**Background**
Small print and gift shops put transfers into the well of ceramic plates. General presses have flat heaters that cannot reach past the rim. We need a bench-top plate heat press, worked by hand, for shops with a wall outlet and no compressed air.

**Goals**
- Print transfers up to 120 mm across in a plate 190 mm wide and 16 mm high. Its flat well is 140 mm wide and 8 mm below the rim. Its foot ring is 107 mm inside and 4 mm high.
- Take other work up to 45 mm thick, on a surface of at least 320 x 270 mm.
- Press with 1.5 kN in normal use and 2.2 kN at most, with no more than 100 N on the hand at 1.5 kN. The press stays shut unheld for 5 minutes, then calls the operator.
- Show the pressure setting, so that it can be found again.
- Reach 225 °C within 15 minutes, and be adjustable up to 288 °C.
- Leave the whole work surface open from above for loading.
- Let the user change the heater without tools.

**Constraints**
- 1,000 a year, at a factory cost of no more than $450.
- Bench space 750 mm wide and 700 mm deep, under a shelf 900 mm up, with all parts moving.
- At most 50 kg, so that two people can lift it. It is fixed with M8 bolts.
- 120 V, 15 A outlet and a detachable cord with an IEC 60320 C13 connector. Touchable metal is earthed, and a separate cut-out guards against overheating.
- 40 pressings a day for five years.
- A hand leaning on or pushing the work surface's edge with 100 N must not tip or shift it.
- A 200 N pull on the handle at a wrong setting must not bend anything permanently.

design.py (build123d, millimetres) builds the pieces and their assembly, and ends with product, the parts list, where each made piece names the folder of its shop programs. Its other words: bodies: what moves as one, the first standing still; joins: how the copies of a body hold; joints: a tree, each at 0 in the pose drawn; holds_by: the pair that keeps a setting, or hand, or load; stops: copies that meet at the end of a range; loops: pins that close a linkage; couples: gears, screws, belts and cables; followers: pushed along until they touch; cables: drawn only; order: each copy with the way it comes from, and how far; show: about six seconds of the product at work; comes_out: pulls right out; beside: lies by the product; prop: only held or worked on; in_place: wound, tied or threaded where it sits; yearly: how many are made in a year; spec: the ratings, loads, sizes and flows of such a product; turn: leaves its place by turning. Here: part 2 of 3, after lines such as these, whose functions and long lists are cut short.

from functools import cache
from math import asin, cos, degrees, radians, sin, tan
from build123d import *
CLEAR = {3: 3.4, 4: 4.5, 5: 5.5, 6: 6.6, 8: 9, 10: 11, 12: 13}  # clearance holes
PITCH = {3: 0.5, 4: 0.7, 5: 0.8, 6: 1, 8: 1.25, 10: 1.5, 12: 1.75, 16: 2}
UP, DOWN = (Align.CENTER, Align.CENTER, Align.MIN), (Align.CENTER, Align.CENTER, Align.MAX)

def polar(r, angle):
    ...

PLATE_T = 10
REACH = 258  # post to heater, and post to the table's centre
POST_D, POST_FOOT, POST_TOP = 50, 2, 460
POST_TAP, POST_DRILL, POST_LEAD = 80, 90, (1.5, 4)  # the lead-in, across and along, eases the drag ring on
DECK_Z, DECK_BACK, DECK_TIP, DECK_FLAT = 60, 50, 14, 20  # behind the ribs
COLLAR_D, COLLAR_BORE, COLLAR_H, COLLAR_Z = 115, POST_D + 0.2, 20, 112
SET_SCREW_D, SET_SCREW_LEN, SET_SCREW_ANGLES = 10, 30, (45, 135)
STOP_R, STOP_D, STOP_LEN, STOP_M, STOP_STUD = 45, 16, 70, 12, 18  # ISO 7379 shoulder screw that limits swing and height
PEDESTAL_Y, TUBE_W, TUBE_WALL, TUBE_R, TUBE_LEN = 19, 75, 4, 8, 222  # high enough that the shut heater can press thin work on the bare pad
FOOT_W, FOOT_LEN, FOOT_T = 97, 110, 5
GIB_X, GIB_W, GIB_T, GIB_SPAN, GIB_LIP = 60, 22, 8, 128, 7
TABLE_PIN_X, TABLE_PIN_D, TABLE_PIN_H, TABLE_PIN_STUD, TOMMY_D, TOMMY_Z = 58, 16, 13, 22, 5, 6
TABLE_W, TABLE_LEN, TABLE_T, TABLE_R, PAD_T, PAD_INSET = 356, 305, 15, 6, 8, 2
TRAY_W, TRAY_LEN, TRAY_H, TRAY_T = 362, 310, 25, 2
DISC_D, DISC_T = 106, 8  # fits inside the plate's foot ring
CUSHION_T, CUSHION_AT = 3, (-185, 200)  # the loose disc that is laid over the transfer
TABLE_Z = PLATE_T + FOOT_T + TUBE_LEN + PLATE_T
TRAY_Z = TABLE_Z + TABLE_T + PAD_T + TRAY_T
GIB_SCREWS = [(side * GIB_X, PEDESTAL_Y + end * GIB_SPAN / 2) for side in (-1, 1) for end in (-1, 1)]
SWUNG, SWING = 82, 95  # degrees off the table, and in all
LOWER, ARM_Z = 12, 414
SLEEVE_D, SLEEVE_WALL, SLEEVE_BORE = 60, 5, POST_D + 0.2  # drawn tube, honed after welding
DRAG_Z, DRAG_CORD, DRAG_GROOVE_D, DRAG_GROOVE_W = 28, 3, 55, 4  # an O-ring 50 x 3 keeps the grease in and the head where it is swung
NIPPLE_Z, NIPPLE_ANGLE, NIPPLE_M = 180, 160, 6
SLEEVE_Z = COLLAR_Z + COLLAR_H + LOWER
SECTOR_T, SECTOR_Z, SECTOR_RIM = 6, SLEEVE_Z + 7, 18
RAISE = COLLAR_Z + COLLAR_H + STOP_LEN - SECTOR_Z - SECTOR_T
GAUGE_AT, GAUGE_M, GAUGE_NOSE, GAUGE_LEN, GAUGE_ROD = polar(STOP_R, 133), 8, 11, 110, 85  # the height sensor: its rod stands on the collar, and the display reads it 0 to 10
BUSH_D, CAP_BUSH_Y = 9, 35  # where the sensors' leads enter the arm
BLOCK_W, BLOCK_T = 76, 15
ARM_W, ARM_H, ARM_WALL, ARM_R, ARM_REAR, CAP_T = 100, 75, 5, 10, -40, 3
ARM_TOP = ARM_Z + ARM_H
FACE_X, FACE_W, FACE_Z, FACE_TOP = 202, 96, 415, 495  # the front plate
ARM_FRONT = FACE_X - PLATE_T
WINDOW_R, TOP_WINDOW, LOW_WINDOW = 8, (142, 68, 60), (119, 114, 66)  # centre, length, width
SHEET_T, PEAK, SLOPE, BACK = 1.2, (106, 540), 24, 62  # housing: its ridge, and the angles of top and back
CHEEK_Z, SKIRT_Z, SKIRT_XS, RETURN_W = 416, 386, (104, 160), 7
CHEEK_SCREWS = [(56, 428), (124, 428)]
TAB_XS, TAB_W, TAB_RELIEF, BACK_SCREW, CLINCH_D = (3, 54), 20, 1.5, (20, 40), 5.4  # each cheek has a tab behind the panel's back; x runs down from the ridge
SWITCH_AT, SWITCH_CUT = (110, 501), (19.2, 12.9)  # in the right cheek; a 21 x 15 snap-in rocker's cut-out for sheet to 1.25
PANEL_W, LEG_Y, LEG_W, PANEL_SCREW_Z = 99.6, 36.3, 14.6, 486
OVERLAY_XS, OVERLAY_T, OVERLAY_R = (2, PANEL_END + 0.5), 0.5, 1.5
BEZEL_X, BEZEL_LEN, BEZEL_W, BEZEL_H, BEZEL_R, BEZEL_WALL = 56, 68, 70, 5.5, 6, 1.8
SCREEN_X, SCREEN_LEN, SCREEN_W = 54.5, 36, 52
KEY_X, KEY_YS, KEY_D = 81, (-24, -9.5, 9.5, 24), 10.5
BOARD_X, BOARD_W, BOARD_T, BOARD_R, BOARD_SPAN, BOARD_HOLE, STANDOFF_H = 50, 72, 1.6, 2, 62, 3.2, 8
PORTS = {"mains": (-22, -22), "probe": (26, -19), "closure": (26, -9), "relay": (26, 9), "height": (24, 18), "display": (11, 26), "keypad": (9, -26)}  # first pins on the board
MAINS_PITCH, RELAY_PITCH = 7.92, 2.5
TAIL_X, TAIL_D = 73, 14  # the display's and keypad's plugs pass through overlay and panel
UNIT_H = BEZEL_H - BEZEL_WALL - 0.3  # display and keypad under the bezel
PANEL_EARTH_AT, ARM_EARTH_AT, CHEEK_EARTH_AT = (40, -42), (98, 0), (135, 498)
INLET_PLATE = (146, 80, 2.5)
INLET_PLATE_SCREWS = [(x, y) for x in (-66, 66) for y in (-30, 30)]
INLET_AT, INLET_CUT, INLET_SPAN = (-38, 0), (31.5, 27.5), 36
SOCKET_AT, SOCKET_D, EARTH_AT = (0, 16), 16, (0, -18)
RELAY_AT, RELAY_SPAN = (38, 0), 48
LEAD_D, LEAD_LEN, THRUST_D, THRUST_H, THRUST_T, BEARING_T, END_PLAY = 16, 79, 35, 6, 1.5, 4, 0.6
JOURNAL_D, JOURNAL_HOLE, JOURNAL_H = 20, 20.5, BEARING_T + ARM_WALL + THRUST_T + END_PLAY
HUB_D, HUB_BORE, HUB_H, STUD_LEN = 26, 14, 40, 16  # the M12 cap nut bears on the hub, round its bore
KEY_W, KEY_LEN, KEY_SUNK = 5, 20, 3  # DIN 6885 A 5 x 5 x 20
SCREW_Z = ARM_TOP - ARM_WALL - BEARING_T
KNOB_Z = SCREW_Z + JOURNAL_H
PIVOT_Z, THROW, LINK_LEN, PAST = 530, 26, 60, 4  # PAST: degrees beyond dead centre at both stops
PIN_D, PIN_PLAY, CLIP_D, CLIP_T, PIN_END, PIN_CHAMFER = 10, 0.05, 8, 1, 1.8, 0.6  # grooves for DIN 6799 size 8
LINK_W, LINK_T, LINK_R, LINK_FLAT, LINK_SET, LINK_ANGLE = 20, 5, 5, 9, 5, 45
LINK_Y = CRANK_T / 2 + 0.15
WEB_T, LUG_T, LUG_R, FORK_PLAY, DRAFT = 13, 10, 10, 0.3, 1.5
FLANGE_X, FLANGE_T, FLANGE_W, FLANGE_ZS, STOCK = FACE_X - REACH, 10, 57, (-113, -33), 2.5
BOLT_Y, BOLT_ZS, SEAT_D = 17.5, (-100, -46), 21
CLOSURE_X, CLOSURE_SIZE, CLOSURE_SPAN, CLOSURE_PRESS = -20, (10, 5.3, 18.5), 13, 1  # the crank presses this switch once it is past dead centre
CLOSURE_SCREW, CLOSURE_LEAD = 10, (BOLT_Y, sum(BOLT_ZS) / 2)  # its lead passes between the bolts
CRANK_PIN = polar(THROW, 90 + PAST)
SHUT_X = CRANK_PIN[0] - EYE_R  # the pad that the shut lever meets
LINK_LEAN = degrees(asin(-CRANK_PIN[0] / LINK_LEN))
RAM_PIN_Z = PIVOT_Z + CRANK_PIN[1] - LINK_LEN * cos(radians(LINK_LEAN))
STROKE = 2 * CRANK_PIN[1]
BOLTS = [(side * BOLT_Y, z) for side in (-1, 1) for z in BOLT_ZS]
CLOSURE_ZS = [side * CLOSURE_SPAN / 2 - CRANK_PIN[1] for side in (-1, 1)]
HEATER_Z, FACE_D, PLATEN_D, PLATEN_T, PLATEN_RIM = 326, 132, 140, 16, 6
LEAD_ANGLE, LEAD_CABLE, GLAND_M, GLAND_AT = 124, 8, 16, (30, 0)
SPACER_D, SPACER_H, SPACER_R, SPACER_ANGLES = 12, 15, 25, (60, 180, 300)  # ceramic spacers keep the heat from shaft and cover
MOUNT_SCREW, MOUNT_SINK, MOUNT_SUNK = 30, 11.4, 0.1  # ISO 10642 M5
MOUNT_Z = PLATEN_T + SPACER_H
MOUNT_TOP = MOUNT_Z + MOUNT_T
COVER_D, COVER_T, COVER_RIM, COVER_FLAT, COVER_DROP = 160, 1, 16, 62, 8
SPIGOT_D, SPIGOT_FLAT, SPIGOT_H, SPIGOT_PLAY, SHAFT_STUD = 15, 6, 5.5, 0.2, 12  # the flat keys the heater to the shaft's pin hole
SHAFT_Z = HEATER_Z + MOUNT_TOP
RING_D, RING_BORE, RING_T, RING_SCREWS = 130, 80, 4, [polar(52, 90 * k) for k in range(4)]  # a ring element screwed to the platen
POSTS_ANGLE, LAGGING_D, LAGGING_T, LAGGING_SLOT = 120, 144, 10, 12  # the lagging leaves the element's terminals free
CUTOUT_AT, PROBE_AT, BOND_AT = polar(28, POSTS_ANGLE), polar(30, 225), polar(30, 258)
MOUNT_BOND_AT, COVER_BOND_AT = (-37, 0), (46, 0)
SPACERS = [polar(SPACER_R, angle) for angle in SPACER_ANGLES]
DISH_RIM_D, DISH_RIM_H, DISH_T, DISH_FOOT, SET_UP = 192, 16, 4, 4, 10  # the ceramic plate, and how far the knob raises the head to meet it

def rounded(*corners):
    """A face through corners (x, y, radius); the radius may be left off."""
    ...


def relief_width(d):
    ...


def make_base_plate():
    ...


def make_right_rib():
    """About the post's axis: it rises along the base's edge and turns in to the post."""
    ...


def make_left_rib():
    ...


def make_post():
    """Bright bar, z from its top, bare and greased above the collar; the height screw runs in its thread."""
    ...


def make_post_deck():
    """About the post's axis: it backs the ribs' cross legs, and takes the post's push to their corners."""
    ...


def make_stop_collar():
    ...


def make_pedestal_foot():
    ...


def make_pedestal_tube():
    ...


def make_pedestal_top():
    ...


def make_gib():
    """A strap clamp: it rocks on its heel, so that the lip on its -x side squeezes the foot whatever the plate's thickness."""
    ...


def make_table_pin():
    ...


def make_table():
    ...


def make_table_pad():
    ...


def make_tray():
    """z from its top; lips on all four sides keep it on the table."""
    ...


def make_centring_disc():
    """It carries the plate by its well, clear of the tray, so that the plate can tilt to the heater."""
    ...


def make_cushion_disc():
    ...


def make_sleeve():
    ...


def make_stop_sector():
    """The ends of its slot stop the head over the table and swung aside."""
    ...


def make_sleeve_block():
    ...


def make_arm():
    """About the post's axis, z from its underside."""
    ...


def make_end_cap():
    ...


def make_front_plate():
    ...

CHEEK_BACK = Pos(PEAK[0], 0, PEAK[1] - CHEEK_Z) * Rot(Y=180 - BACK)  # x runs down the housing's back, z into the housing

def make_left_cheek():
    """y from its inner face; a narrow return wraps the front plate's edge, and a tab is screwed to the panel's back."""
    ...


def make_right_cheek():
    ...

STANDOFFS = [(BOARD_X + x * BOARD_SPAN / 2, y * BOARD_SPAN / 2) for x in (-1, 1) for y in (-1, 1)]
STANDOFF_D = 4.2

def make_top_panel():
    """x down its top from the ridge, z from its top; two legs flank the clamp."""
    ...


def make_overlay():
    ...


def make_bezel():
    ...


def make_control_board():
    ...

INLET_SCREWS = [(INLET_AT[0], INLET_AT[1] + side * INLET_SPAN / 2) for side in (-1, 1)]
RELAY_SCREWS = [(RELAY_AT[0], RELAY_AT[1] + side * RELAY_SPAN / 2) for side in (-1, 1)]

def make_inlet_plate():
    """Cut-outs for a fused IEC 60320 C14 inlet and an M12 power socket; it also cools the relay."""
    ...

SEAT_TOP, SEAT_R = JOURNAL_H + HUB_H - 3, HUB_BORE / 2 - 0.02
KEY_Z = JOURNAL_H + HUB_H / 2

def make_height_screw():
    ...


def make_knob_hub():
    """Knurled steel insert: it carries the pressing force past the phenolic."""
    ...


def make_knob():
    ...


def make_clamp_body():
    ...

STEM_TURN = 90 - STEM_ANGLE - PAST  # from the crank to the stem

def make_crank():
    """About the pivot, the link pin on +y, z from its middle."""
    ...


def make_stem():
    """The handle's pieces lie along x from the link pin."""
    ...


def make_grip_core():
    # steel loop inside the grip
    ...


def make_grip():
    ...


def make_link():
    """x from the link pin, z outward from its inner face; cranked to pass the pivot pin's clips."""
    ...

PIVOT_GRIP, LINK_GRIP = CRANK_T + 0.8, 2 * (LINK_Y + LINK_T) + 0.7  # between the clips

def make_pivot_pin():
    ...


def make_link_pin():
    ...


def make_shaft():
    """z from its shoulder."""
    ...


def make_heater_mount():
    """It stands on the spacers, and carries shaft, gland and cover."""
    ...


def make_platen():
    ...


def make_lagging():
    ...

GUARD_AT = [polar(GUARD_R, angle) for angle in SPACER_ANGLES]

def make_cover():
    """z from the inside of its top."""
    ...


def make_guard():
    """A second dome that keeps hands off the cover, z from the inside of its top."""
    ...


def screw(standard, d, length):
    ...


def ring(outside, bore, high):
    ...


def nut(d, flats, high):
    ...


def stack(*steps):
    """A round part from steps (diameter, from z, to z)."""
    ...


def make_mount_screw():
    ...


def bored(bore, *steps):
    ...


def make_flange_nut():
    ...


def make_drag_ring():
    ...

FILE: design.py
def make_gauge():
    """The height sensor's housing, z from its shoulder."""
    with BuildPart() as part:
        add(stack((GAUGE_M, -GAUGE_NOSE, 0), (13, 0, GAUGE_LEN)))
        add(stack((4.1, -GAUGE_NOSE, GAUGE_ROD)), mode=Mode.SUBTRACT)
    return part.part


PLUNGER_D, PLUNGER_LEN = 1.7, 5

def make_closure_switch():
    """About the middle of its body; the plunger stands out along +x."""
    with BuildPart() as part:
        Box(*CLOSURE_SIZE)
        with Locations([Location((0, 0, side * CLOSURE_SPAN / 2), (90, 0, 0)) for side in (-1, 1)]):
            Hole(3.2 / 2)
        with Locations(Location((CLOSURE_SIZE[0] / 2, 0, 0), (0, 90, 0))):
            Hole(PLUNGER_D / 2 + 0.05, PLUNGER_LEN)
    return part.part


def make_cap_nut():
    with BuildPart() as part:
        add(nut(12, 18, 9.6))
        add(stack((17.1, 9.6, 24)))
        fillet(edges().sort_by(Axis.Z)[-1], 8.5)
        Hole(6, 14.4)
    return part.part


@cache
def make_clip():
    with BuildPart() as part:
        add(ring(16, CLIP_D, CLIP_T))
        Box(16, 6.5, CLIP_T, align=(Align.MIN, Align.CENTER, Align.MIN), mode=Mode.SUBTRACT)
    return part.part


def make_key():
    with BuildPart() as part:
        with BuildSketch(Plane.YZ):
            SlotOverall(KEY_LEN, KEY_W, rotation=90)
        extrude(amount=KEY_W)
    return part.part


RELEASE_GRIP, RELEASE_HEAD, RELEASE_EYE, PULL_D, PULL_WIRE = 30.6, 24, 20, 28, 1.6  # the grip is 30 +0.6


def make_release_pin():
    """Ball-detent pin, z from its shoulder; the ball stands just outside the far link."""
    with BuildPart() as pin:
        add(stack((PIN_D - PIN_PLAY, -RELEASE_GRIP - 10, 0), (11.5, 0, RELEASE_HEAD)))
        chamfer(edges().sort_by(Axis.Z)[0], 2)
        fillet(edges().sort_by(Axis.Z)[-1], 1.5)
        with Locations((0, PIN_D / 2 - 1.4, -RELEASE_GRIP - 1.4)):
            Sphere(2)
        with Locations(Location((0, 0, RELEASE_EYE), (90, 0, 0))):
            Hole(1.8)
    return pin.part


def make_pull_ring():
    with BuildPart() as part:
        Torus(PULL_D / 2, PULL_WIRE / 2)
    return part.part


def make_display():
    with BuildPart() as part:
        Box(SCREEN_LEN + 4, SCREEN_W + 6, UNIT_H, align=UP)
        Box(SCREEN_LEN - 1, SCREEN_W - 1, BEZEL_H - 0.4, align=UP)
    return part.part


def make_keypad():
    with BuildPart() as part:
        Box(KEY_D, 2 * KEY_YS[-1] + KEY_D, UNIT_H, align=UP)
        with Locations([(0, y) for y in KEY_YS]):
            Cylinder(KEY_D / 2 - 0.1, BEZEL_H + 0.6, align=UP)
        fillet(edges().group_by(Axis.Z)[-1], 0.5)
    return part.part


def make_inlet():
    """Like the switch and the socket it faces +z, with the panel's face at z = 0."""
    with BuildPart() as part:
        with BuildSketch():
            RectangleRounded(INLET_CUT[0] + 3, INLET_SPAN + 7, 4)
        extrude(amount=3)
        Box(INLET_CUT[0] - 0.5, INLET_CUT[1] - 0.5, 22, align=DOWN)
        with Locations((0, 0, 3)):
            Box(16.3, 24.3, 17, align=DOWN, mode=Mode.SUBTRACT)
        with Locations([(2 - 4 * (y == 0), y, -29) for y in (-7, 0, 7)]):
            Box(4, 2, 29, align=UP)
        with GridLocations(0, INLET_SPAN, 1, 2):
            Hole(CLEAR[3] / 2)
    return part.part


def make_switch():
    with BuildPart() as part:
        Box(21, 15, 2, align=UP)
        Box(19, 12.7, 11, align=DOWN)
        Box(16.6, 10, 4, align=UP)
        with Locations((0, 0, -SHEET_T - 0.1)):
            Box(SWITCH_CUT[0] + 1, 6, 2, align=DOWN)
        with GridLocations(7, 0, 2, 1):
            Box(0.8, 4.8, 17.1, align=DOWN)
    return part.part


SOCKET_NOSE, PLUG_THREAD, ELBOW_Z, ELBOW_LEN = 10, 8, 17, 32


def make_socket():
    with BuildPart() as part:
        add(stack((20, -13, -INLET_PLATE[2]), (SOCKET_D, -INLET_PLATE[2], SOCKET_NOSE)))
        with Locations((0, 0, SOCKET_NOSE)):
            Hole(12 / 2, PLUG_THREAD + 2)
    return part.part


def make_plug():
    """Elbow plug: its ring screws into the socket, its lead leaves along +x."""
    with BuildPart() as part:
        add(stack((12, -PLUG_THREAD, 0), (16, 0, ELBOW_Z + 8)))
        with BuildSketch(Plane.YZ):
            with Locations((0, ELBOW_Z)):
                Circle(7)
        extrude(amount=ELBOW_LEN)
    return part.part


def make_relay():
    with BuildPart() as part:
        Box(26, RELAY_SPAN + 10, 3, align=UP)
        Box(26, 36, 16, align=UP)
        with GridLocations(16, 24, 2, 2):
            Box(6.3, 0.8, 24, align=UP)
        with GridLocations(0, RELAY_SPAN, 1, 2):
            Hole(CLEAR[4] / 2)
    return part.part


ELEMENT_POSTS = [polar(44, POSTS_ANGLE + angle) for angle in (-9, 9)]


def make_element():
    with BuildPart() as part:
        add(ring(RING_D, RING_BORE, RING_T))
        with Locations(ELEMENT_POSTS):
            Cylinder(3, 12, align=UP)
        with Locations(RING_SCREWS):
            Hole(CLEAR[4] / 2)
    return part.part


def make_dish():
    """The ceramic plate, z from its foot ring."""
    well, r, knee, foot = DISH_FOOT + DISH_T, DISH_RIM_D / 2, FACE_D / 2 + 11, DISC_D / 2 + 0.5
    with BuildPart() as part:
        with BuildSketch(Plane.XZ):
            add(rounded((0, DISH_FOOT), (foot, DISH_FOOT), (foot + 2, 0), (foot + 7, 0), (foot + 9, DISH_FOOT), (knee, DISH_FOOT, 30), (r, DISH_RIM_H - 3, 1.2),
                        (r - 1, DISH_RIM_H, 1.2), (knee, well, 30), (0, well)))
        revolve()
    return part.part


# ---------------------------------------------------------------- places
POST = Pos(0, REACH, 0)
HEAD = POST * Rot(Z=SWUNG - 90)
PANEL = HEAD * Pos(PEAK[0], 0, PEAK[1]) * Rot(Y=SLOPE)
BOARD = PANEL * Pos(BOARD_X, 0, -STANDOFF_H) * Rot(X=180)
INLETS = HEAD * Pos(LOW_WINDOW[0], 0, ARM_Z - INLET_PLATE[2])
CLAMP = HEAD * Pos(REACH, 0, PIVOT_Z)
CRANK = CLAMP * Rot(X=90) * Rot(Z=PAST)
HANDLE = CRANK * Pos(0, THROW, 0) * Rot(Z=90 + STEM_TURN) * Rot(X=90)
LINKS = CLAMP * Rot(X=90) * Pos(*CRANK_PIN) * Rot(Z=LINK_LEAN - 90)
RELEASE = LINKS * Pos(LINK_LEN, 0, LINK_Y + LINK_T) * Rot(Z=-72)
HEATER = HEAD * Pos(REACH, 0, HEATER_Z) * Rot(Z=LEAD_ANGLE)
FLIP, OUT = Rot(X=180), Rot(Y=90)
ON_END = Location(Plane.YZ)
BACK_WALL = HEAD * Pos(Z=CHEEK_Z) * CHEEK_BACK
BACK_SCREWS = [BACK_WALL * Pos(BACK_SCREW[0], side * BACK_SCREW[1]) for side in (-1, 1)]
SWITCH = HEAD * Pos(SWITCH_AT[0], ARM_W / 2 + SHEET_T, SWITCH_AT[1]) * Rot(X=-90)
CLOSURE = CLAMP * Pos(CLOSURE_X, (WEB_T + CLOSURE_SIZE[1]) / 2, -CRANK_PIN[1])
GAUGE = HEAD * Pos(*GAUGE_AT, SECTOR_Z + SECTOR_T)
BUSHES = [HEAD * Pos(ARM_REAR - CAP_T, CAP_BUSH_Y, ARM_Z + ARM_H / 2) * OUT * FLIP, CLAMP * Pos(FLANGE_X + FLANGE_T + STOCK - BOLT_Y * tan(radians(DRAFT)), *CLOSURE_LEAD) * OUT]
NIPPLE = HEAD * Rot(Z=NIPPLE_ANGLE) * Pos(SLEEVE_D / 2, 0, SLEEVE_Z + NIPPLE_Z) * OUT
PLUG = INLETS * Pos(*SOCKET_AT, -SOCKET_NOSE) * Rot(Z=90) * FLIP
PANEL_BOND, CHEEK_BOND = PANEL * Pos(PANEL_EARTH_AT) * FLIP, HEAD * Pos(CHEEK_EARTH_AT[0], ARM_W / 2 + SHEET_T, CHEEK_EARTH_AT[1]) * Rot(X=90)
ARM_BOND, PLATEN_BOND = HEAD * Pos(*ARM_EARTH_AT, ARM_TOP), HEATER * Pos(*BOND_AT, PLATEN_T)

MOUNT_BOND, COVER_BOND = HEATER * Pos(*MOUNT_BOND_AT, MOUNT_Z) * FLIP, HEATER * Pos(*COVER_BOND_AT, MOUNT_TOP + COVER_T)
EARTH_STUDS, TOOTHED_T = [(INLETS * Pos(EARTH_AT), INLET_PLATE[2]), (PANEL_BOND, SHEET_T), (CHEEK_BOND, SHEET_T)], 0.8  # place and sheet; the lock washers

if __name__ == "__main__":
    gib, table_pin, link = make_gib(), make_table_pin(), make_link()
    assembly = Compound(children=[
        Location() * make_base_plate(),  # Base plate-1
        POST * Pos(Z=PLATE_T) * make_right_rib(),  # Right rib-1
        POST * Pos(Z=PLATE_T) * make_left_rib(),  # Left rib-1
        POST * Pos(Z=POST_TOP) * make_post(),  # Post-1
        POST * Pos(Z=DECK_Z) * make_post_deck(),  # Post deck-1
        POST * Pos(Z=COLLAR_Z) * make_stop_collar(),  # Stop collar-1
        *[POST * Rot(Z=a) * Pos(POST_D / 2 + SET_SCREW_LEN, 0, COLLAR_Z + COLLAR_H / 2) * OUT * stack((SET_SCREW_D, -SET_SCREW_LEN, 0)) for a in SET_SCREW_ANGLES],  # Set screw
        POST * Pos(0, -STOP_R, COLLAR_Z + COLLAR_H) * stack((STOP_M, -STOP_STUD, 0), (STOP_D, 0, STOP_LEN), (24, STOP_LEN, STOP_LEN + 11)),  # Stop screw-1

        Pos(0, PEDESTAL_Y, PLATE_T) * make_pedestal_foot(),  # Pedestal foot-1
        Pos(0, PEDESTAL_Y, PLATE_T + FOOT_T) * make_pedestal_tube(),  # Pedestal tube-1
        Pos(Z=TABLE_Z - PLATE_T) * make_pedestal_top(),  # Pedestal top-1
        *[Pos(0, PEDESTAL_Y, PLATE_T) * Rot(Z=a) * Pos(X=GIB_X) * gib for a in (0, 180)],  # Gib
        *[Pos(x, y, PLATE_T + GIB_T) * screw("ISO7380", 6, 16) for x, y in GIB_SCREWS],  # Gib screw
        *[Pos(side * TABLE_PIN_X, 0, TABLE_Z) * table_pin for side in (-1, 1)],  # Table pin
        *[Pos(side * TABLE_PIN_X, 0, TABLE_Z - PLATE_T) * FLIP * nut(10, 16, 8.4) for side in (-1, 1)],  # Pin nut
        Pos(Z=TABLE_Z) * make_table(),  # Table-1
        Pos(Z=TABLE_Z + TABLE_T) * make_table_pad(),  # Table pad-1
        Pos(Z=TRAY_Z) * make_tray(),  # Tray-1
        Pos(Z=TRAY_Z) * make_centring_disc(),  # Centring disc-1
        Pos(Z=TRAY_Z + DISC_T - DISH_FOOT) * make_dish(),  # Ceramic plate-1
        Pos(CUSHION_AT) * make_cushion_disc(),  # Cushion disc-1
        HEAD * Pos(Z=SLEEVE_Z) * make_sleeve(),  # Sleeve-1
        HEAD * Pos(Z=SLEEVE_Z + DRAG_Z) * make_drag_ring(),  # Drag ring-1
        NIPPLE * stack((NIPPLE_M, -4, 0), (7.5, 0, 3), (4.5, 3, 7), (6.5, 7, 10)),  # Grease nipple-1
        HEAD * Pos(Z=SECTOR_Z) * make_stop_sector(),  # Stop sector-1
        GAUGE * make_gauge(),  # Height sensor-1
        HEAD * Pos(*GAUGE_AT, COLLAR_Z + COLLAR_H) * stack((4, 0, GAUGE_ROD)),  # Sensor rod-1
        GAUGE * Pos(Z=-SECTOR_T) * FLIP * nut(GAUGE_M, 13, 4),  # Sensor nut-1
        HEAD * Pos(Z=ARM_Z - BLOCK_T) * make_sleeve_block(),  # Sleeve block-1
        HEAD * Pos(Z=ARM_Z) * make_arm(),  # Arm-1
        HEAD * Pos(ARM_REAR - CAP_T, 0, ARM_Z + ARM_H / 2) * ON_END * make_end_cap(),  # End cap-1
        HEAD * Pos(ARM_FRONT, 0, FACE_Z) * ON_END * make_front_plate(),  # Front plate-1
        HEAD * Pos(0, -ARM_W / 2, CHEEK_Z) * make_left_cheek(),  # Left cheek-1
        HEAD * Pos(0, ARM_W / 2, CHEEK_Z) * make_right_cheek(),  # Right cheek-1
        *[HEAD * Pos(x, side * (ARM_W / 2 + SHEET_T), z) * Rot(X=-90 * side) * screw("ISO7045", 5, 8) for side in (-1, 1) for x, z in CHEEK_SCREWS],  # Housing screw
        *[HEAD * Pos(FACE_X + SHEET_T, side * LEG_Y, PANEL_SCREW_Z) * OUT * screw("ISO7045", 6, 10) for side in (-1, 1)],  # Panel screw
        *[place * FLIP * screw("ISO7045", 4, 8) for place in BACK_SCREWS],  # Back screw
        *[place * Pos(Z=2 * SHEET_T) * bored(4, (CLINCH_D, -0.9, 0), (7.9, 0, 2)) for place in BACK_SCREWS],  # Clinch nut
        PANEL * make_top_panel(),  # Top panel-1
        PANEL * make_overlay(),  # Overlay-1
        PANEL * Pos(BEZEL_X, 0, OVERLAY_T) * make_bezel(),  # Bezel-1
        PANEL * Pos(SCREEN_X, 0, OVERLAY_T) * make_display(),  # Display-1
        PANEL * Pos(KEY_X, 0, OVERLAY_T) * make_keypad(),  # Keypad-1
        *[PANEL * Pos(at) * FLIP * ring(STANDOFF_D, 3, STANDOFF_H) for at in STANDOFFS],  # Standoff
        BOARD * make_control_board(),  # Control board-1
        *[PANEL * Pos(*at, -STANDOFF_H - BOARD_T) * FLIP * screw("ISO7045", 3, 6) for at in STANDOFFS],  # Board screw
        INLETS * make_inlet_plate(),  # Inlet plate-1
        *[INLETS * Pos(at) * FLIP * screw("ISO7045", 4, 8) for at in INLET_PLATE_SCREWS],  # Plate screw
        INLETS * Pos(INLET_AT) * FLIP * make_inlet(),  # Mains inlet-1
        *[INLETS * Pos(*at, -3) * FLIP * screw("ISO7045", 3, 10) for at in INLET_SCREWS],  # Inlet screw
        *[INLETS * Pos(*at, INLET_PLATE[2]) * nut(3, 5.5, 4) for at in INLET_SCREWS],  # Inlet nut
        SWITCH * make_switch(),  # Power switch-1
        INLETS * Pos(SOCKET_AT) * FLIP * make_socket(),  # Heater socket-1
        INLETS * Pos(SOCKET_AT) * FLIP * nut(SOCKET_D, 24, 8),  # Socket nut-1
        PLUG * make_plug(),  # Heater plug-1
        INLETS * Pos(*RELAY_AT, INLET_PLATE[2]) * make_relay(),  # Relay-1
        *[INLETS * Pos(at) * FLIP * screw("ISO7045", 4, 12) for at in RELAY_SCREWS],  # Relay screw
        *[INLETS * Pos(*at, INLET_PLATE[2] + 3) * nut(4, 7, 5) for at in RELAY_SCREWS],  # Relay nut
        *[place * stack((4, 0, 12)) for place, t in EARTH_STUDS],  # Earth stud
        *[place * Pos(Z=t) * ring(8, 4.3, TOOTHED_T) for place, t in EARTH_STUDS + [(bond, 0) for bond in (ARM_BOND, PLATEN_BOND, MOUNT_BOND, COVER_BOND)]],  # Earth washer
        *[place * Pos(Z=t + TOOTHED_T) * nut(4, 7, 3.2) for place, t in EARTH_STUDS],  # Earth nut
        *[place * Pos(Z=TOOTHED_T) * screw("ISO7045", 4, 8) for place in (ARM_BOND, PLATEN_BOND)],  # Earth screw
        *[place * Pos(Z=TOOTHED_T) * screw("ISO7045", 4, 6) for place in (MOUNT_BOND, COVER_BOND)],  # Bond screw
        CLOSURE * make_closure_switch(),  # Closure switch-1
        CLOSURE * Pos(X=SHUT_X + CLOSURE_PRESS - CLOSURE_X) * OUT * stack((PLUNGER_D, -PLUNGER_LEN, 0)),  # Switch plunger-1
        *[CLAMP * Pos(CLOSURE_X, WEB_T / 2 + CLOSURE_SIZE[1], z) * Rot(X=-90) * screw("ISO7045", 3, CLOSURE_SCREW) for z in CLOSURE_ZS],  # Switch screw
        *[place * bored(3, (BUSH_D, -8, 0), (12, 0, 2)) for place in BUSHES],  # Cable bush
        HEAD * Pos(Z=SCREW_Z) * make_height_screw(),  # Height screw-1
        HEAD * Pos(Z=SCREW_Z) * ring(THRUST_D, JOURNAL_D + 0.1, BEARING_T),  # Thrust bearing-1
        HEAD * Pos(Z=ARM_TOP) * ring(34, JOURNAL_D + 0.2, THRUST_T),  # Thrust washer-1
        HEAD * Pos(HUB_BORE / 2 - KEY_SUNK, 0, SCREW_Z + KEY_Z) * make_key(),  # Key-1
        HEAD * Pos(Z=KNOB_Z) * make_knob_hub(),  # Knob hub-1
        HEAD * Pos(Z=KNOB_Z) * make_knob(),  # Knob-1
        HEAD * Pos(Z=KNOB_Z + HUB_H) * make_cap_nut(),  # Cap nut-1
        CLAMP * make_clamp_body(),  # Clamp body-1
        *[CLAMP * Pos(FLANGE_X + FLANGE_T, y, z) * OUT * ring(20, 8.4, 2) for y, z in BOLTS],  # Clamp washer
        *[CLAMP * Pos(FLANGE_X + FLANGE_T + 2, y, z) * OUT * screw("ISO7380", 8, 20) for y, z in BOLTS],  # Clamp bolt
        CRANK * make_crank(),  # Crank-1
        HANDLE * make_stem(),  # Stem-1
        HANDLE * make_grip_core(),  # Grip core-1
        HANDLE * make_grip(),  # Grip-1
        CRANK * make_pivot_pin(),  # Pivot pin-1
        LINKS * make_link_pin(),  # Link pin-1
        *[place * Rot(X=a) * Pos(Z=grip / 2) * make_clip() for place, grip in ((CRANK, PIVOT_GRIP), (LINKS, LINK_GRIP)) for a in (0, 180)],  # E-clip
        *[LINKS * Rot(X=a) * Pos(Z=LINK_Y) * link for a in (0, 180)],  # Link
        RELEASE * make_release_pin(),  # Release pin-1
        RELEASE * Pos(PULL_D / 2, 0, RELEASE_EYE) * make_pull_ring(),  # Pull ring-1
        HEAD * Pos(REACH, 0, SHAFT_Z) * make_shaft(),  # Shaft-1
        HEATER * Pos(Z=MOUNT_Z) * make_heater_mount(),  # Heater mount-1
        HEATER * Pos(Z=MOUNT_Z) * FLIP * make_flange_nut(),  # Shaft nut-1
        *[HEATER * Pos(*at, PLATEN_T) * ring(SPACER_D, CLEAR[5], SPACER_H) for at in SPACERS],  # Spacer
        *[HEATER * Pos(*at, MOUNT_TOP - MOUNT_SUNK) * make_mount_screw() for at in SPACERS],  # Mount screw
        HEATER * Pos(Z=MOUNT_TOP) * make_cover(),  # Cover-1
        *[HEATER * Pos(*at, MOUNT_TOP) * ring(STANDOFF_D, 3, STANDOFF_H) for at in GUARD_AT],  # Guard standoff
        HEATER * Pos(Z=MOUNT_TOP + STANDOFF_H) * make_guard(),  # Guard-1
        *[HEATER * Pos(*at, MOUNT_TOP + STANDOFF_H + COVER_T) * screw("ISO7045", 3, 6) for at in GUARD_AT],  # Guard screw
        HEATER * Pos(Z=PLATEN_T + RING_T) * make_lagging(),  # Lagging-1
        HEATER * make_platen(),  # Platen-1
        HEATER * Pos(Z=PLATEN_T) * make_element(),  # Element-1
        *[HEATER * Pos(*at, PLATEN_T + RING_T) * screw("ISO7045", 4, 10) for at in RING_SCREWS],  # Element screw
        HEATER * Pos(*CUTOUT_AT, PLATEN_T) * stack((4, -6, 0), (16, 0, 12)),  # Thermal cut-out-1
        HEATER * Pos(*PROBE_AT, PLATEN_T) * stack((6, -6, 0), (10, 0, 8)),  # Temperature sensor-1
        HEATER * Pos(*GLAND_AT, MOUNT_TOP + COVER_T) * bored(LEAD_CABLE, (GLAND_M, -8, 0), (21, 0, 25)),  # Gland-1
    ])

GREY, WHITE, BLACK, ZINC = "#615d57 paint", "#e4e2e2 paint", "#181818 paint", "zinc steel"
S235, FREE, DC01 = "mild steel S235", "free-cutting steel 11SMnPb30", "steel DC01"
A2 = {"material": "stainless steel", "finish": "stainless steel"}


def thread(male, d, start, end, pitch=None):
    return {"male": male, "d": d, "pitch": pitch or PITCH[d], "from": [0, 0, start], "to": [0, 0, end]}


def made(name, material, finish, **more):
    return {name: {"folder": name.lower().replace(" ", "_"), "material": material, "finish": finish, **more}}


def at(place, *point):
    return [round(v, 3) for v in (place * Pos(*point)).position]


def way(place, *direction):
    return [round(v, 6) for v in (place * Pos(*direction)).position - place.position]


def copies(name, count, first=1):
    return [f"{name}-{k}" for k in range(first, first + count)]


def put(names, direction=None, travel=0):
    return {"put": [names] if isinstance(names, str) else names, **({"from": direction, "travel": travel} if direction else {})}


ABOVE, BELOW = [0, 0, 1], [0, 0, -1]
AHEAD, BEHIND, LEFT, RIGHT = way(HEAD, 1, 0, 0), way(HEAD, -1, 0, 0), way(HEAD, 0, -1, 0), way(HEAD, 0, 1, 0)
OVER_PANEL, UNDER_PANEL = way(PANEL, 0, 0, 1), way(PANEL, 0, 0, -1)
LEVER_TURN, RATED = 180 + 2 * PAST, 2500  # degrees, and the newtons that the clamp may exert
SLIDE_BACK = REACH - (SLEEVE_D + TRAY_LEN) / 2
GAUGE_NAME = "spring-return linear potentiometer 10k, 60 travel, M8 x 1 nose"

HEAD_FRAME = ["Sleeve-1", "Stop sector-1", "Sleeve block-1", "Arm-1", "End cap-1", "Front plate-1"]


def wire(d, colour, *stations):
    """Stations are (body, place, point, direction)."""
    return {"d": d, "finish": f"{colour} rubber", "through": [[body, at(place, *point), way(place, *heading)] for body, place, point, heading in stations]}


def braid(d, colour, *stations):
    """Nickel wire in mica and glass braid, for 450 C."""
    return {**wire(d, colour, *stations), "finish": f"{colour} glass fibre"}


def tab(x, y, z, heading=BELOW):
    """A terminal on the inlet plate."""
    return "head", INLETS, (x, y, z), heading


def port(name, shift=0):
    return "head", BOARD, (PORTS[name][0] + shift, PORTS[name][1], BOARD_T), BELOW


def tail(name, x, side):
    """Down through the panel and round the board's edge."""
    return wire(2, "grey", ("head", PANEL, (x, 0, OVERLAY_T), BELOW), ("head", PANEL, (x, side * BOARD_W / 4, -STANDOFF_H / 2), (0, side, 0)),
                ("head", PANEL, (x, side * (BOARD_W / 2 + 6), -STANDOFF_H), BELOW), port(name))


def through_bush(bush, angle, depth):
    return [("head", bush, (*polar(0.8, angle), z), BELOW) for z in (4, -depth)]


def leaving(station):
    return *station[:3], [-v for v in station[3]]


def on_platen(xy, z, heading=BELOW):
    return "heater", HEATER, (*xy, PLATEN_T + z), heading


LIVE, EARTH, NEUTRAL = [tab(INLET_AT[0] + x, INLET_AT[1] + y, 29) for x, y in ((2, -7), (-2, 0), (2, 7))]
SWITCH_IN, SWITCH_OUT = [("head", SWITCH, (x, 0, -17), ABOVE) for x in (-3.5, 3.5)]
RELAY_IN, RELAY_OUT, RELAY_PLUS, RELAY_MINUS = [tab(RELAY_AT[0] + x, y, INLET_PLATE[2] + 24) for x in (-8, 8) for y in (-12, 12)]
SOCKET_PINS = [tab(SOCKET_AT[0] + x, SOCKET_AT[1] + y, 13) for x, y in (polar(4, 90 * k) for k in range(4))]
STUD = tab(*EARTH_AT, 12)
WINDOW = "head", HEAD, (TOP_WINDOW[0] - 22, 0, ARM_TOP - 8), ABOVE
GLAND_FOOT = on_platen(GLAND_AT, SPACER_H - 6)
TO_POSTS, TO_PROBE = [on_platen(polar(35, side * 60), 12, (*polar(1, side * 150), 0)) for side in (1, -1)]  # round the spacers
CUTOUT_IN, CUTOUT_OUT = [on_platen((CUTOUT_AT[0], CUTOUT_AT[1] + y), 12) for y in (4, -4)]

WIRES = [  # crimped lugs and plugs are left off, and a cable of several cores is one line
    wire(2.2, "black", leaving(LIVE), WINDOW, SWITCH_IN), wire(2.2, "black", leaving(SWITCH_OUT), leaving(WINDOW), RELAY_IN), wire(2.2, "black", leaving(RELAY_OUT), SOCKET_PINS[0]),
    wire(2.2, "white", leaving(NEUTRAL), SOCKET_PINS[2]), wire(2.2, "green", leaving(EARTH), STUD), wire(2.2, "green", leaving(STUD), SOCKET_PINS[3]),
    *[wire(2.2, "green", leaving(STUD), WINDOW, ("head", bond, (0, 0, z), BELOW)) for bond, z in ((ARM_BOND, TOOTHED_T + 3.1), (PANEL_BOND, 12), (CHEEK_BOND, 12))],
    wire(1.8, "black", leaving(SWITCH_OUT), port("mains")), wire(1.8, "white", leaving(NEUTRAL), WINDOW, port("mains", MAINS_PITCH)),
    wire(1.4, "red", leaving(port("relay")), RELAY_PLUS), wire(1.4, "blue", leaving(port("relay", RELAY_PITCH)), RELAY_MINUS),
    wire(2.5, "grey", leaving(port("probe")), SOCKET_PINS[1]),  # two cores
    *[wire(1.3, "black", ("head", CLOSURE, (-CLOSURE_SIZE[0] / 2, 0, 2 * k - 1), (-1, 0, -1)), *through_bush(BUSHES[1], 180 * k, 26), port("closure", 2 * k)) for k in range(2)],
    *[wire(1.3, "grey", ("head", GAUGE, (*polar(0.8, 120 * k), GAUGE_LEN), ABOVE), *through_bush(BUSHES[0], 120 * k, 75), WINDOW, port("height", 2 * k)) for k in range(3)],
    tail("display", TAIL_X - 4, -1), tail("keypad", TAIL_X + 4, 1),  # four and five cores
    braid(LEAD_CABLE, "black", ("head", PLUG, (ELBOW_LEN, 0, ELBOW_Z), (1, 0, 0)), ("head", HEAD, (FACE_X - 25, 90, ARM_Z), (1, 0, 0.3)),
          on_platen(GLAND_AT, MOUNT_TOP - PLATEN_T + COVER_T + 25), GLAND_FOOT),  # the heater's lead, looped for the stroke; its 3 x 0.75 and 2 x 0.25 mm2 run unspliced to their terminals
    braid(2, "black", GLAND_FOOT, TO_POSTS, CUTOUT_IN), braid(2, "black", leaving(CUTOUT_OUT), on_platen(ELEMENT_POSTS[1], 12)),
    braid(2, "white", GLAND_FOOT, TO_POSTS, on_platen(ELEMENT_POSTS[0], 12)), braid(2, "grey", GLAND_FOOT, TO_PROBE, on_platen(PROBE_AT, 8)),
    braid(2, "green", GLAND_FOOT, TO_PROBE, on_platen(BOND_AT, 3.9)), braid(2, "green", leaving(on_platen(BOND_AT, 3.9)), ("heater", MOUNT_BOND, (0, 0, 3.9), BELOW)),
]

product = {
    "name": "Swing-away plate heat press",
    "yearly": 1000,
    "pieces": {
        **made("Base plate", S235, GREY), **made("Right rib", S235, GREY), **made("Left rib", S235, GREY), **made("Post deck", S235, GREY),
        **made("Post", S235, GREY, threads=[thread(False, LEAD_D, 0, -POST_TAP)]),
        **made("Stop collar", FREE, ZINC),
        **made("Pedestal foot", S235, BLACK), **made("Pedestal tube", S235, BLACK), **made("Pedestal top", S235, BLACK), **made("Gib", S235, BLACK),
        **made("Table pin", FREE, ZINC, threads=[thread(True, 10, -relief_width(10), -TABLE_PIN_STUD)]),
        **made("Table", "aluminium 6061-T6", "aluminium"), **made("Table pad", "silicone", "#3c3c3c rubber"),
        **made("Tray", "aluminium 5052-H32", "aluminium"),
        **made("Centring disc", "silicone", "grey rubber"), **made("Cushion disc", "silicone", "#4f8f5f rubber"),  # a firm sponge, and a heat-conducting grade
        **made("Sleeve", S235, WHITE), **made("Stop sector", S235, WHITE), **made("Sleeve block", S235, WHITE),
        **made("Arm", S235, WHITE), **made("End cap", S235, WHITE), **made("Front plate", S235, WHITE),
        **made("Left cheek", DC01, WHITE), **made("Right cheek", DC01, WHITE), **made("Top panel", DC01, WHITE),
        **made("Overlay", "PET", "#6a3fa5 plastic"), **made("Bezel", "ABS V0", "#dcd6c8 plastic"),
        **made("Control board", "FR4", "green"), **made("Inlet plate", "aluminium 5052-H32", "aluminium"),
        **made("Height screw", "steel C45", "blackened steel",
               threads=[thread(True, LEAD_D, -THRUST_H - relief_width(LEAD_D), -THRUST_H - LEAD_LEN), thread(True, 12, SEAT_TOP + relief_width(12), SEAT_TOP + STUD_LEN)]),
        **made("Knob hub", FREE, ZINC), **made("Knob", "bakelite", "black plastic"),
        **made("Clamp body", "ductile iron", BLACK), **made("Crank", S235, BLACK), **made("Stem", S235, BLACK),  # the iron is EN-GJS-600-10
        **made("Grip core", S235, BLACK), **made("Grip", "PVC", "black plastic"), **made("Link", S235, ZINC),
        **made("Pivot pin", "steel C45", "steel"), **made("Link pin", "steel C45", "steel"),
        **made("Shaft", "steel C45", "chrome", threads=[thread(True, 10, -SPIGOT_H - relief_width(10), -SPIGOT_H - SHAFT_STUD)]),
        **made("Platen", "aluminium 6061-T6", "aluminium"), **made("Cover", DC01, BLACK), **made("Guard", DC01, BLACK), **made("Heater mount", S235, ZINC),
        **made("Lagging", "felt", "white felt"),  # glass-fibre needle felt for 550 C
        "Ceramic plate": {"bought": "ceramic plate 190", "material": "ceramic", "finish": "white ceramic", "grams": 290, "prop": True},
        "Set screw": {"bought": "cup-point set screw ISO 4029 M10 x 30", "material": "steel", "finish": "blackened steel", "threads": [thread(True, SET_SCREW_D, 0, -SET_SCREW_LEN)]},
        "Stop screw": {"bought": "shoulder screw ISO 7379 16 x 70, M12", "material": "steel", "finish": "blackened steel", "threads": [thread(True, STOP_M, 0, -STOP_STUD)]},
        "Gib screw": {"bought": "ISO7380 M6x16", "finish": ZINC}, "Pin nut": {"bought": "ISO4032 M10"},
        "Housing screw": {"bought": "ISO7045 M5x8"}, "Standoff": {"bought": "STANDOFF M3x8"}, "Board screw": {"bought": "ISO7045 M3x6"},
        "Panel screw": {"bought": "ISO7045 M6x10"}, "Back screw": {"bought": "ISO7045 M4x8"}, "Clinch nut": {"bought": "CLINCH M4"},
        "Plate screw": {"bought": "ISO7045 M4x8"}, "Inlet screw": {"bought": "ISO7045 M3x10"}, "Inlet nut": {"bought": "ISO10511 M3"},
        "Relay screw": {"bought": "ISO7045 M4x12"}, "Relay nut": {"bought": "ISO10511 M4"},
        "Earth stud": {"bought": "STUD M4x12"}, "Earth nut": {"bought": "ISO4032 M4"}, "Earth screw": {"bought": "ISO7045 M4x8", **A2},
        "Earth washer": {"bought": "toothed lock washer DIN 6798 A 4.3", **A2}, "Bond screw": {"bought": "ISO7045 M4x6", **A2},
        "Display": {"bought": "LCD module 58 x 40, I2C, 5 V", "material": "glass", "finish": "#85826f plastic", "grams": 20},
        "Keypad": {"bought": "keypad, 4 raised keys on a membrane circuit, self-adhesive", "material": "PET", "finish": "#b5b0a4 plastic", "grams": 4},
        "Mains inlet": {"bought": "mains inlet IEC 60320 C14 with 6.3 A fuse", "material": "PA6", "finish": "black plastic", "grams": 20},
        "Power switch": {"bought": "snap-in rocker switch 250 V 10 A", "material": "PA6", "finish": "black plastic", "grams": 5},
        "Heater socket": {"bought": "panel socket M12 power, K-coded, 4 poles and leading earth, 630 V 12 A", "material": "brass", "finish": "nickel", "grams": 20,
                          "threads": [thread(True, SOCKET_D, -INLET_PLATE[2], SOCKET_NOSE, 1.5), thread(False, 12, SOCKET_NOSE, SOCKET_NOSE - PLUG_THREAD - 2, 1)]},
        "Socket nut": {"bought": "ISO4035 M16x1.5"},
        "Heater plug": {"bought": "elbow plug M12 power with screw lock, K-coded, 630 V 12 A", "material": "PA6", "finish": "black plastic", "grams": 25, "threads": [thread(True, 12, 0, -PLUG_THREAD, 1)]},
        "Relay": {"bought": "solid-state relay (triac) 240 V 15 A, 5 V input", "material": "PBT", "finish": "black plastic", "grams": 40},
        **{name: {"bought": "sealed plunger microswitch with leads, M3 holes at 13, 85 C", "material": "PBT", "finish": "black plastic"} for name in ("Closure switch", "Switch plunger")},
        "Switch screw": {"bought": "ISO7045 M3x10"}, "Cable bush": {"bought": "push-in rubber grommet 9 x 3", "material": "rubber", "finish": "black rubber"},
        "Height sensor": {"bought": GAUGE_NAME, "material": "aluminium", "finish": "aluminium", "threads": [thread(True, GAUGE_M, 0, -GAUGE_NOSE, 1)]},
        "Sensor rod": {"bought": GAUGE_NAME, **A2}, "Sensor nut": {"bought": "ISO4035 M8x1"},
        "Drag ring": {"bought": "ORING 50x3", "material": "rubber NBR"},
        "Grease nipple": {"bought": "grease nipple DIN 71412 A M6", "material": "steel", "finish": ZINC, "threads": [thread(True, NIPPLE_M, 0, -4)]},
        "Thrust bearing": {"bought": "needle thrust bearing AXK 2035 between two AS 2035 washers", "material": "steel", "finish": "steel"},  # drawn as one ring
        "Thrust washer": {"bought": "bronze thrust washer 20 x 34 x 1.5", "material": "bronze", "finish": "bronze"},
        "Key": {"bought": "parallel key DIN 6885 A 5 x 5 x 20", "material": "steel", "finish": "steel"},
        "Cap nut": {"bought": "DIN1587 M12", "finish": "chrome"},  # it, the clamp bolts and the stop screw go in with thread-locker
        "Clamp washer": {"bought": "wide washer 8.4 x 20 x 2", "material": "steel", "finish": ZINC}, "Clamp bolt": {"bought": "ISO7380 M8x20", "finish": ZINC},
        "E-clip": {"bought": "DIN6799 8", "finish": ZINC},
        "Release pin": {"bought": "ball-detent quick-release pin 10 x 30", "material": "steel", "finish": ZINC},
        "Pull ring": {"bought": "split ring 28 x 1.6", "material": "spring steel", "finish": "chrome"},
        "Shaft nut": {"bought": "serrated flange nut DIN 6923 M10", "material": "steel", "finish": ZINC, "threads": [thread(False, 10, 0, 10)]},
        "Mount screw": {"bought": "ISO10642 M5x30", **A2},
        "Guard standoff": {"bought": "STANDOFF M3x8"}, "Guard screw": {"bought": "ISO7045 M3x6", **A2},  # their bare seats earth the guard
        "Spacer": {"bought": "steatite spacer 12 x 5.5 x 15", "material": "ceramic", "finish": "white ceramic", "grams": 4},
        "Element": {"bought": "steel-sheathed ring heating element 130 x 80, 120 V 600 W", "material": "stainless steel", "finish": "stainless steel", "grams": 180},
        "Element screw": {"bought": "ISO7045 M4x10", **A2},
        "Thermal cut-out": {"bought": "ceramic thermal cut-out 320 C 10 A, M4 stud", "material": "ceramic", "finish": "white ceramic", "grams": 8, "threads": [thread(True, 4, 0, -6)]},
        "Temperature sensor": {"bought": "screw-in temperature sensor Pt1000 M6, the controller's thermostat", "material": "stainless steel", "finish": "stainless steel", "threads": [thread(True, 6, 0, -6)]},
        "Gland": {"bought": "brass cable gland M16 for 5 to 10, with silicone seal", "material": "brass", "finish": "nickel", "grams": 25, "threads": [thread(True, GLAND_M, 0, -8, 1.5)]},
    },
    "bodies": {
        "frame": ["Base plate-1"],
        "pedestal": ["Pedestal foot-1", "Pedestal tube-1", "Pedestal top-1", *copies("Table pin", 2), *copies("Pin nut", 2), "Table-1", "Table pad-1", "Tray-1",
                     "Centring disc-1", "Ceramic plate-1"],
        "head": [*HEAD_FRAME, "Left cheek-1", "Right cheek-1", *copies("Housing screw", 4), *copies("Panel screw", 2), *copies("Back screw", 2), *copies("Clinch nut", 2),
                 "Drag ring-1", "Grease nipple-1", "Height sensor-1", "Sensor nut-1", *copies("Cable bush", 2), "Top panel-1", "Overlay-1", "Bezel-1", "Display-1", "Keypad-1",
                 *copies("Standoff", 4), "Control board-1", *copies("Board screw", 4), "Inlet plate-1", *copies("Plate screw", 4), "Mains inlet-1",
                 *copies("Inlet screw", 2), "Power switch-1", "Heater socket-1", "Socket nut-1", "Heater plug-1", "Relay-1", *copies("Relay screw", 2),
                 *copies("Inlet nut", 2), *copies("Relay nut", 2), *copies("Earth stud", 3), *copies("Earth washer", 4), *copies("Earth nut", 3), "Earth screw-1",
                 "Closure switch-1", *copies("Switch screw", 2), "Thrust bearing-1", "Thrust washer-1", "Clamp body-1",
                 *copies("Clamp washer", 4), *copies("Clamp bolt", 4)],
        "gauge": ["Sensor rod-1"], "plunger": ["Switch plunger-1"],
        "knob": ["Height screw-1", "Key-1", "Knob hub-1", "Knob-1", "Cap nut-1"],
        "lever": ["Crank-1", "Stem-1", "Grip core-1", "Grip-1", "Pivot pin-1", "Link pin-1", *copies("E-clip", 4)],  # both pins float in their eyes
        "left link": ["Link-1"], "right link": ["Link-2", "Release pin-1", "Pull ring-1"],
        "heater": ["Shaft-1", "Cover-1", *copies("Guard standoff", 3), "Guard-1", *copies("Guard screw", 3), "Platen-1", "Element-1", *copies("Element screw", 4), "Thermal cut-out-1", "Temperature sensor-1",
                   "Heater mount-1", "Shaft nut-1", *copies("Spacer", 3), *copies("Mount screw", 3), "Lagging-1", *copies("Earth washer", 3, 5), "Earth screw-2", *copies("Bond screw", 2), "Gland-1"],
    },
    "joins": [
        *[[a, b, "weld"] for a, b in [  # MIG fillets; the stem's two fill its bevels and are dressed flush
            ("Post-1", "Base plate-1"), ("Right rib-1", "Base plate-1"), ("Left rib-1", "Base plate-1"), ("Right rib-1", "Post-1"), ("Left rib-1", "Post-1"),
            ("Post deck-1", "Post-1"), ("Post deck-1", "Right rib-1"), ("Post deck-1", "Left rib-1"),
            ("Pedestal tube-1", "Pedestal foot-1"), ("Pedestal top-1", "Pedestal tube-1"),  # on the foot at front and back only, clear of the gibs
            ("Sleeve-1", "Arm-1"), ("Sleeve block-1", "Arm-1"), ("Sleeve block-1", "Sleeve-1"), ("Stop sector-1", "Sleeve-1"), ("End cap-1", "Arm-1"), ("Front plate-1", "Arm-1"),
            ("Stem-1", "Crank-1"), ("Grip core-1", "Stem-1")]],
        ["Grip-1", "Grip core-1", "overmould"], ["Grip-1", "Stem-1", "overmould"], ["Knob-1", "Knob hub-1", "overmould"],  # the hub's knurl is not drawn
        ["Table-1", "Pedestal top-1", "rests"], ["Table pad-1", "Table-1", "glue"], ["Tray-1", "Table pad-1", "rests"],
        ["Centring disc-1", "Tray-1", "glue"], ["Ceramic plate-1", "Centring disc-1", "rests"], ["Lagging-1", "Element-1", "rests"],
        ["Overlay-1", "Top panel-1", "glue"], ["Bezel-1", "Overlay-1", "glue"], ["Keypad-1", "Overlay-1", "glue"], ["Display-1", "Overlay-1", "glue"],  # adhesive films
        *[[name, "Top panel-1", "press"] for name in copies("Standoff", 4)], ["Earth stud-1", "Inlet plate-1", "press"], ["Earth stud-2", "Top panel-1", "press"],  # self-clinching
        *[[name, "Cover-1", "press"] for name in copies("Guard standoff", 3)],
        ["Earth stud-3", "Right cheek-1", "press"], ["Clinch nut-1", "Left cheek-1", "press"], ["Clinch nut-2", "Right cheek-1", "press"],
        ["Cable bush-1", "End cap-1", "press"], ["Cable bush-2", "Clamp body-1", "press"], ["Drag ring-1", "Sleeve-1", "press"],
        ["Power switch-1", "Right cheek-1", "snap"], ["Release pin-1", "Link-2", "snap"], ["Pull ring-1", "Release pin-1", "linked"],  # the pin's sprung ball is drawn rigid
    ],
    "joints": [  # the stop collar can be loosened and reset round the post; it stands as fixed
        {"name": "pedestal", "type": "slide", "on": "frame", "moves": "pedestal", "at": [0, PEDESTAL_Y, PLATE_T], "axis": [0, -1, 0], "range": [-SLIDE_BACK, FOOT_LEN],
         "comes_out": True, "holds_by": ["Gib-1", "Pedestal foot-1"]},  # with the gib screws slack
        {"name": "head", "type": "turn-slide", "on": "frame", "moves": "head", "at": at(POST, 0, 0, ARM_Z), "axis": ABOVE,
         "range": {"slide": [-LOWER, RAISE], "turn": [-SWUNG, SWING - SWUNG]}, "holds_by": ["Drag ring-1", "Post-1"]},  # about 1 N m of drag
        {"name": "gauge", "type": "slide", "on": "head", "moves": "gauge", "at": at(GAUGE), "axis": BELOW, "range": [-LOWER - 1, RAISE + 1]},
        {"name": "plunger", "type": "slide", "on": "head", "moves": "plunger", "at": at(CLOSURE), "axis": AHEAD, "range": [-CLOSURE_PRESS - 0.5, 0]},
        {"name": "knob", "type": "hinge", "on": "head", "moves": "knob", "at": at(POST, 0, 0, KNOB_Z), "axis": ABOVE,
         "range": [-LOWER * 360 / PITCH[LEAD_D], RAISE * 360 / PITCH[LEAD_D]]},
        {"name": "lever", "type": "hinge", "on": "head", "moves": "lever", "at": at(CLAMP), "axis": RIGHT, "range": [0, LEVER_TURN]},
        *[{"name": link, "type": "hinge", "on": "lever", "moves": link, "at": at(LINKS), "axis": RIGHT} for link in ("left link", "right link")],
        {"name": "heater", "type": "slide", "on": "head", "moves": "heater", "at": at(HEATER), "axis": BELOW, "range": [-0.1, STROKE + 0.1]},  # dead centre to dead centre; with the pin pulled it comes out below
    ],
    "loops": [{"between": [body, "right link"], "at": at(HEAD, REACH, 0, RAM_PIN_Z), "axis": RIGHT} for body in ("heater", "left link")],
    "couples": [{"follows": "head.slide", "drive": "knob", "ratio": PITCH[LEAD_D] / 360, "between": ["Post-1", "Height screw-1"]}],
    "followers": [{"joint": "gauge", "between": ["Sensor rod-1", "Stop collar-1"], "toward": 1}, {"joint": "plunger", "between": ["Switch plunger-1", "Crank-1"], "toward": 1}],
    "stops": [
        {"joint": "pedestal", "at": -SLIDE_BACK, "between": ["Tray-1", "Sleeve-1"]},
        {"joint": "lever", "at": 0, "between": ["Crank-1", "Clamp body-1"]}, {"joint": "lever", "at": LEVER_TURN, "between": ["Crank-1", "Clamp body-1"]},
        {"joint": "head.turn", "at": -SWUNG, "between": ["Stop sector-1", "Stop screw-1"]}, {"joint": "head.turn", "at": SWING - SWUNG, "between": ["Stop sector-1", "Stop screw-1"]},
        {"joint": "head.slide", "at": -LOWER, "between": ["Sleeve-1", "Stop collar-1"]}, {"joint": "head.slide", "at": RAISE, "between": ["Stop sector-1", "Stop screw-1"]},
    ],
    "cables": WIRES,
    "beside": ["Cushion disc-1"],
    "spec": {"volts": 120, "watts": 600, "hot": {"Element-1": 400, "Platen-1": 288},  # at the highest setting
             "work": [{"drive": "lever", "by": "arm", "out": "heater", "travel": 52}],
             "loads": [{"on": "Platen-1", "newtons": RATED, "way": ABOVE, "at": at(HEATER)}, {"on": "Table-1", "newtons": RATED, "way": BELOW, "at": [0, 0, TABLE_Z + TABLE_T]},
                       {"joint": "lever", "newtons": 200}]},
    "order": [
        put("Base plate-1"), put("Post-1", ABOVE, 30), put(["Right rib-1", "Left rib-1"], ABOVE, 120), put("Post deck-1", [0, 1, 0], 40),

        {"group": "pedestal", "steps": [put("Pedestal foot-1"), put("Pedestal tube-1", ABOVE, 30), put("Pedestal top-1", ABOVE, 30),
                                        put(copies("Table pin", 2), ABOVE, 40), put(copies("Pin nut", 2), BELOW, 30)]},
        put("@pedestal", ABOVE, 120), put(copies("Gib", 2), ABOVE, 30), put(copies("Gib screw", 4), ABOVE, 30),
        put("Stop collar-1", ABOVE, 360), *[put(f"Set screw-{k}", [*polar(1, a), 0], 35) for k, a in enumerate(SET_SCREW_ANGLES, 1)],
        put("Height screw-1", ABOVE, 90), put("Thrust bearing-1", ABOVE, 70),
        {"group": "head frame", "steps": [put("Arm-1"), put("Sleeve-1", BELOW, 90), put("Sleeve block-1", BELOW, 280), put("Stop sector-1", BELOW, 30),
                                          put("Front plate-1", AHEAD, 30), put("End cap-1", BEHIND, 30),
                                          put("Drag ring-1", BELOW, 40), put("Grease nipple-1", way(NIPPLE, 0, 0, 1), 15), put("Cable bush-1", BEHIND, 15),
                                          put(["Height sensor-1", "Sensor rod-1"], ABOVE, 35), put("Sensor nut-1", BELOW, 30)]},
        put("@head frame", ABOVE, 420), put("Stop screw-1", ABOVE, 60), put("Thrust washer-1", ABOVE, 70), put("Key-1", AHEAD, 15),
        {"group": "knob", "steps": [put("Knob hub-1"), put("Knob-1", ABOVE, 60)]},  # knob and grip are moulded in place, not pushed on
        put("@knob", ABOVE, 70), put("Cap nut-1", ABOVE, 30),
        {"group": "clamp", "steps": [put("Clamp body-1"), put(["Closure switch-1", "Switch plunger-1"], RIGHT, 20), put(copies("Switch screw", 2), RIGHT, 15), put("Cable bush-2", AHEAD, 15)]},
        put("@clamp", AHEAD, 30), put(copies("Clamp washer", 4), AHEAD, 15), put(copies("Clamp bolt", 4), AHEAD, 25),
        {"group": "inlets", "steps": [put("Inlet plate-1"), put("Earth stud-1", BELOW, 20), put("Earth washer-1", ABOVE, 20), put("Earth nut-1", ABOVE, 20),
                                      put(["Heater socket-1", "Relay-1"], ABOVE, 30), put(["Mains inlet-1", "Socket nut-1"], BELOW, 40),
                                      put([*copies("Inlet screw", 2), *copies("Relay screw", 2)], BELOW, 15), put([*copies("Inlet nut", 2), *copies("Relay nut", 2)], ABOVE, 30)]},
        put("@inlets", BELOW, 45), put(copies("Plate screw", 4), BELOW, 15), put("Earth washer-4", ABOVE, 10), put("Earth screw-1", ABOVE, 15),

        {"group": "panel", "steps": [put("Top panel-1"), put([*copies("Standoff", 4), "Earth stud-2"], OVER_PANEL, 15), put("Overlay-1", OVER_PANEL, 10),
                                     put("Earth washer-2", UNDER_PANEL, 15), put("Earth nut-2", UNDER_PANEL, 15),
                                     put(["Display-1", "Keypad-1"], OVER_PANEL, 10), put("Bezel-1", OVER_PANEL, 15),
                                     put("Control board-1", UNDER_PANEL, 30), put(copies("Board screw", 4), UNDER_PANEL, 15)]},
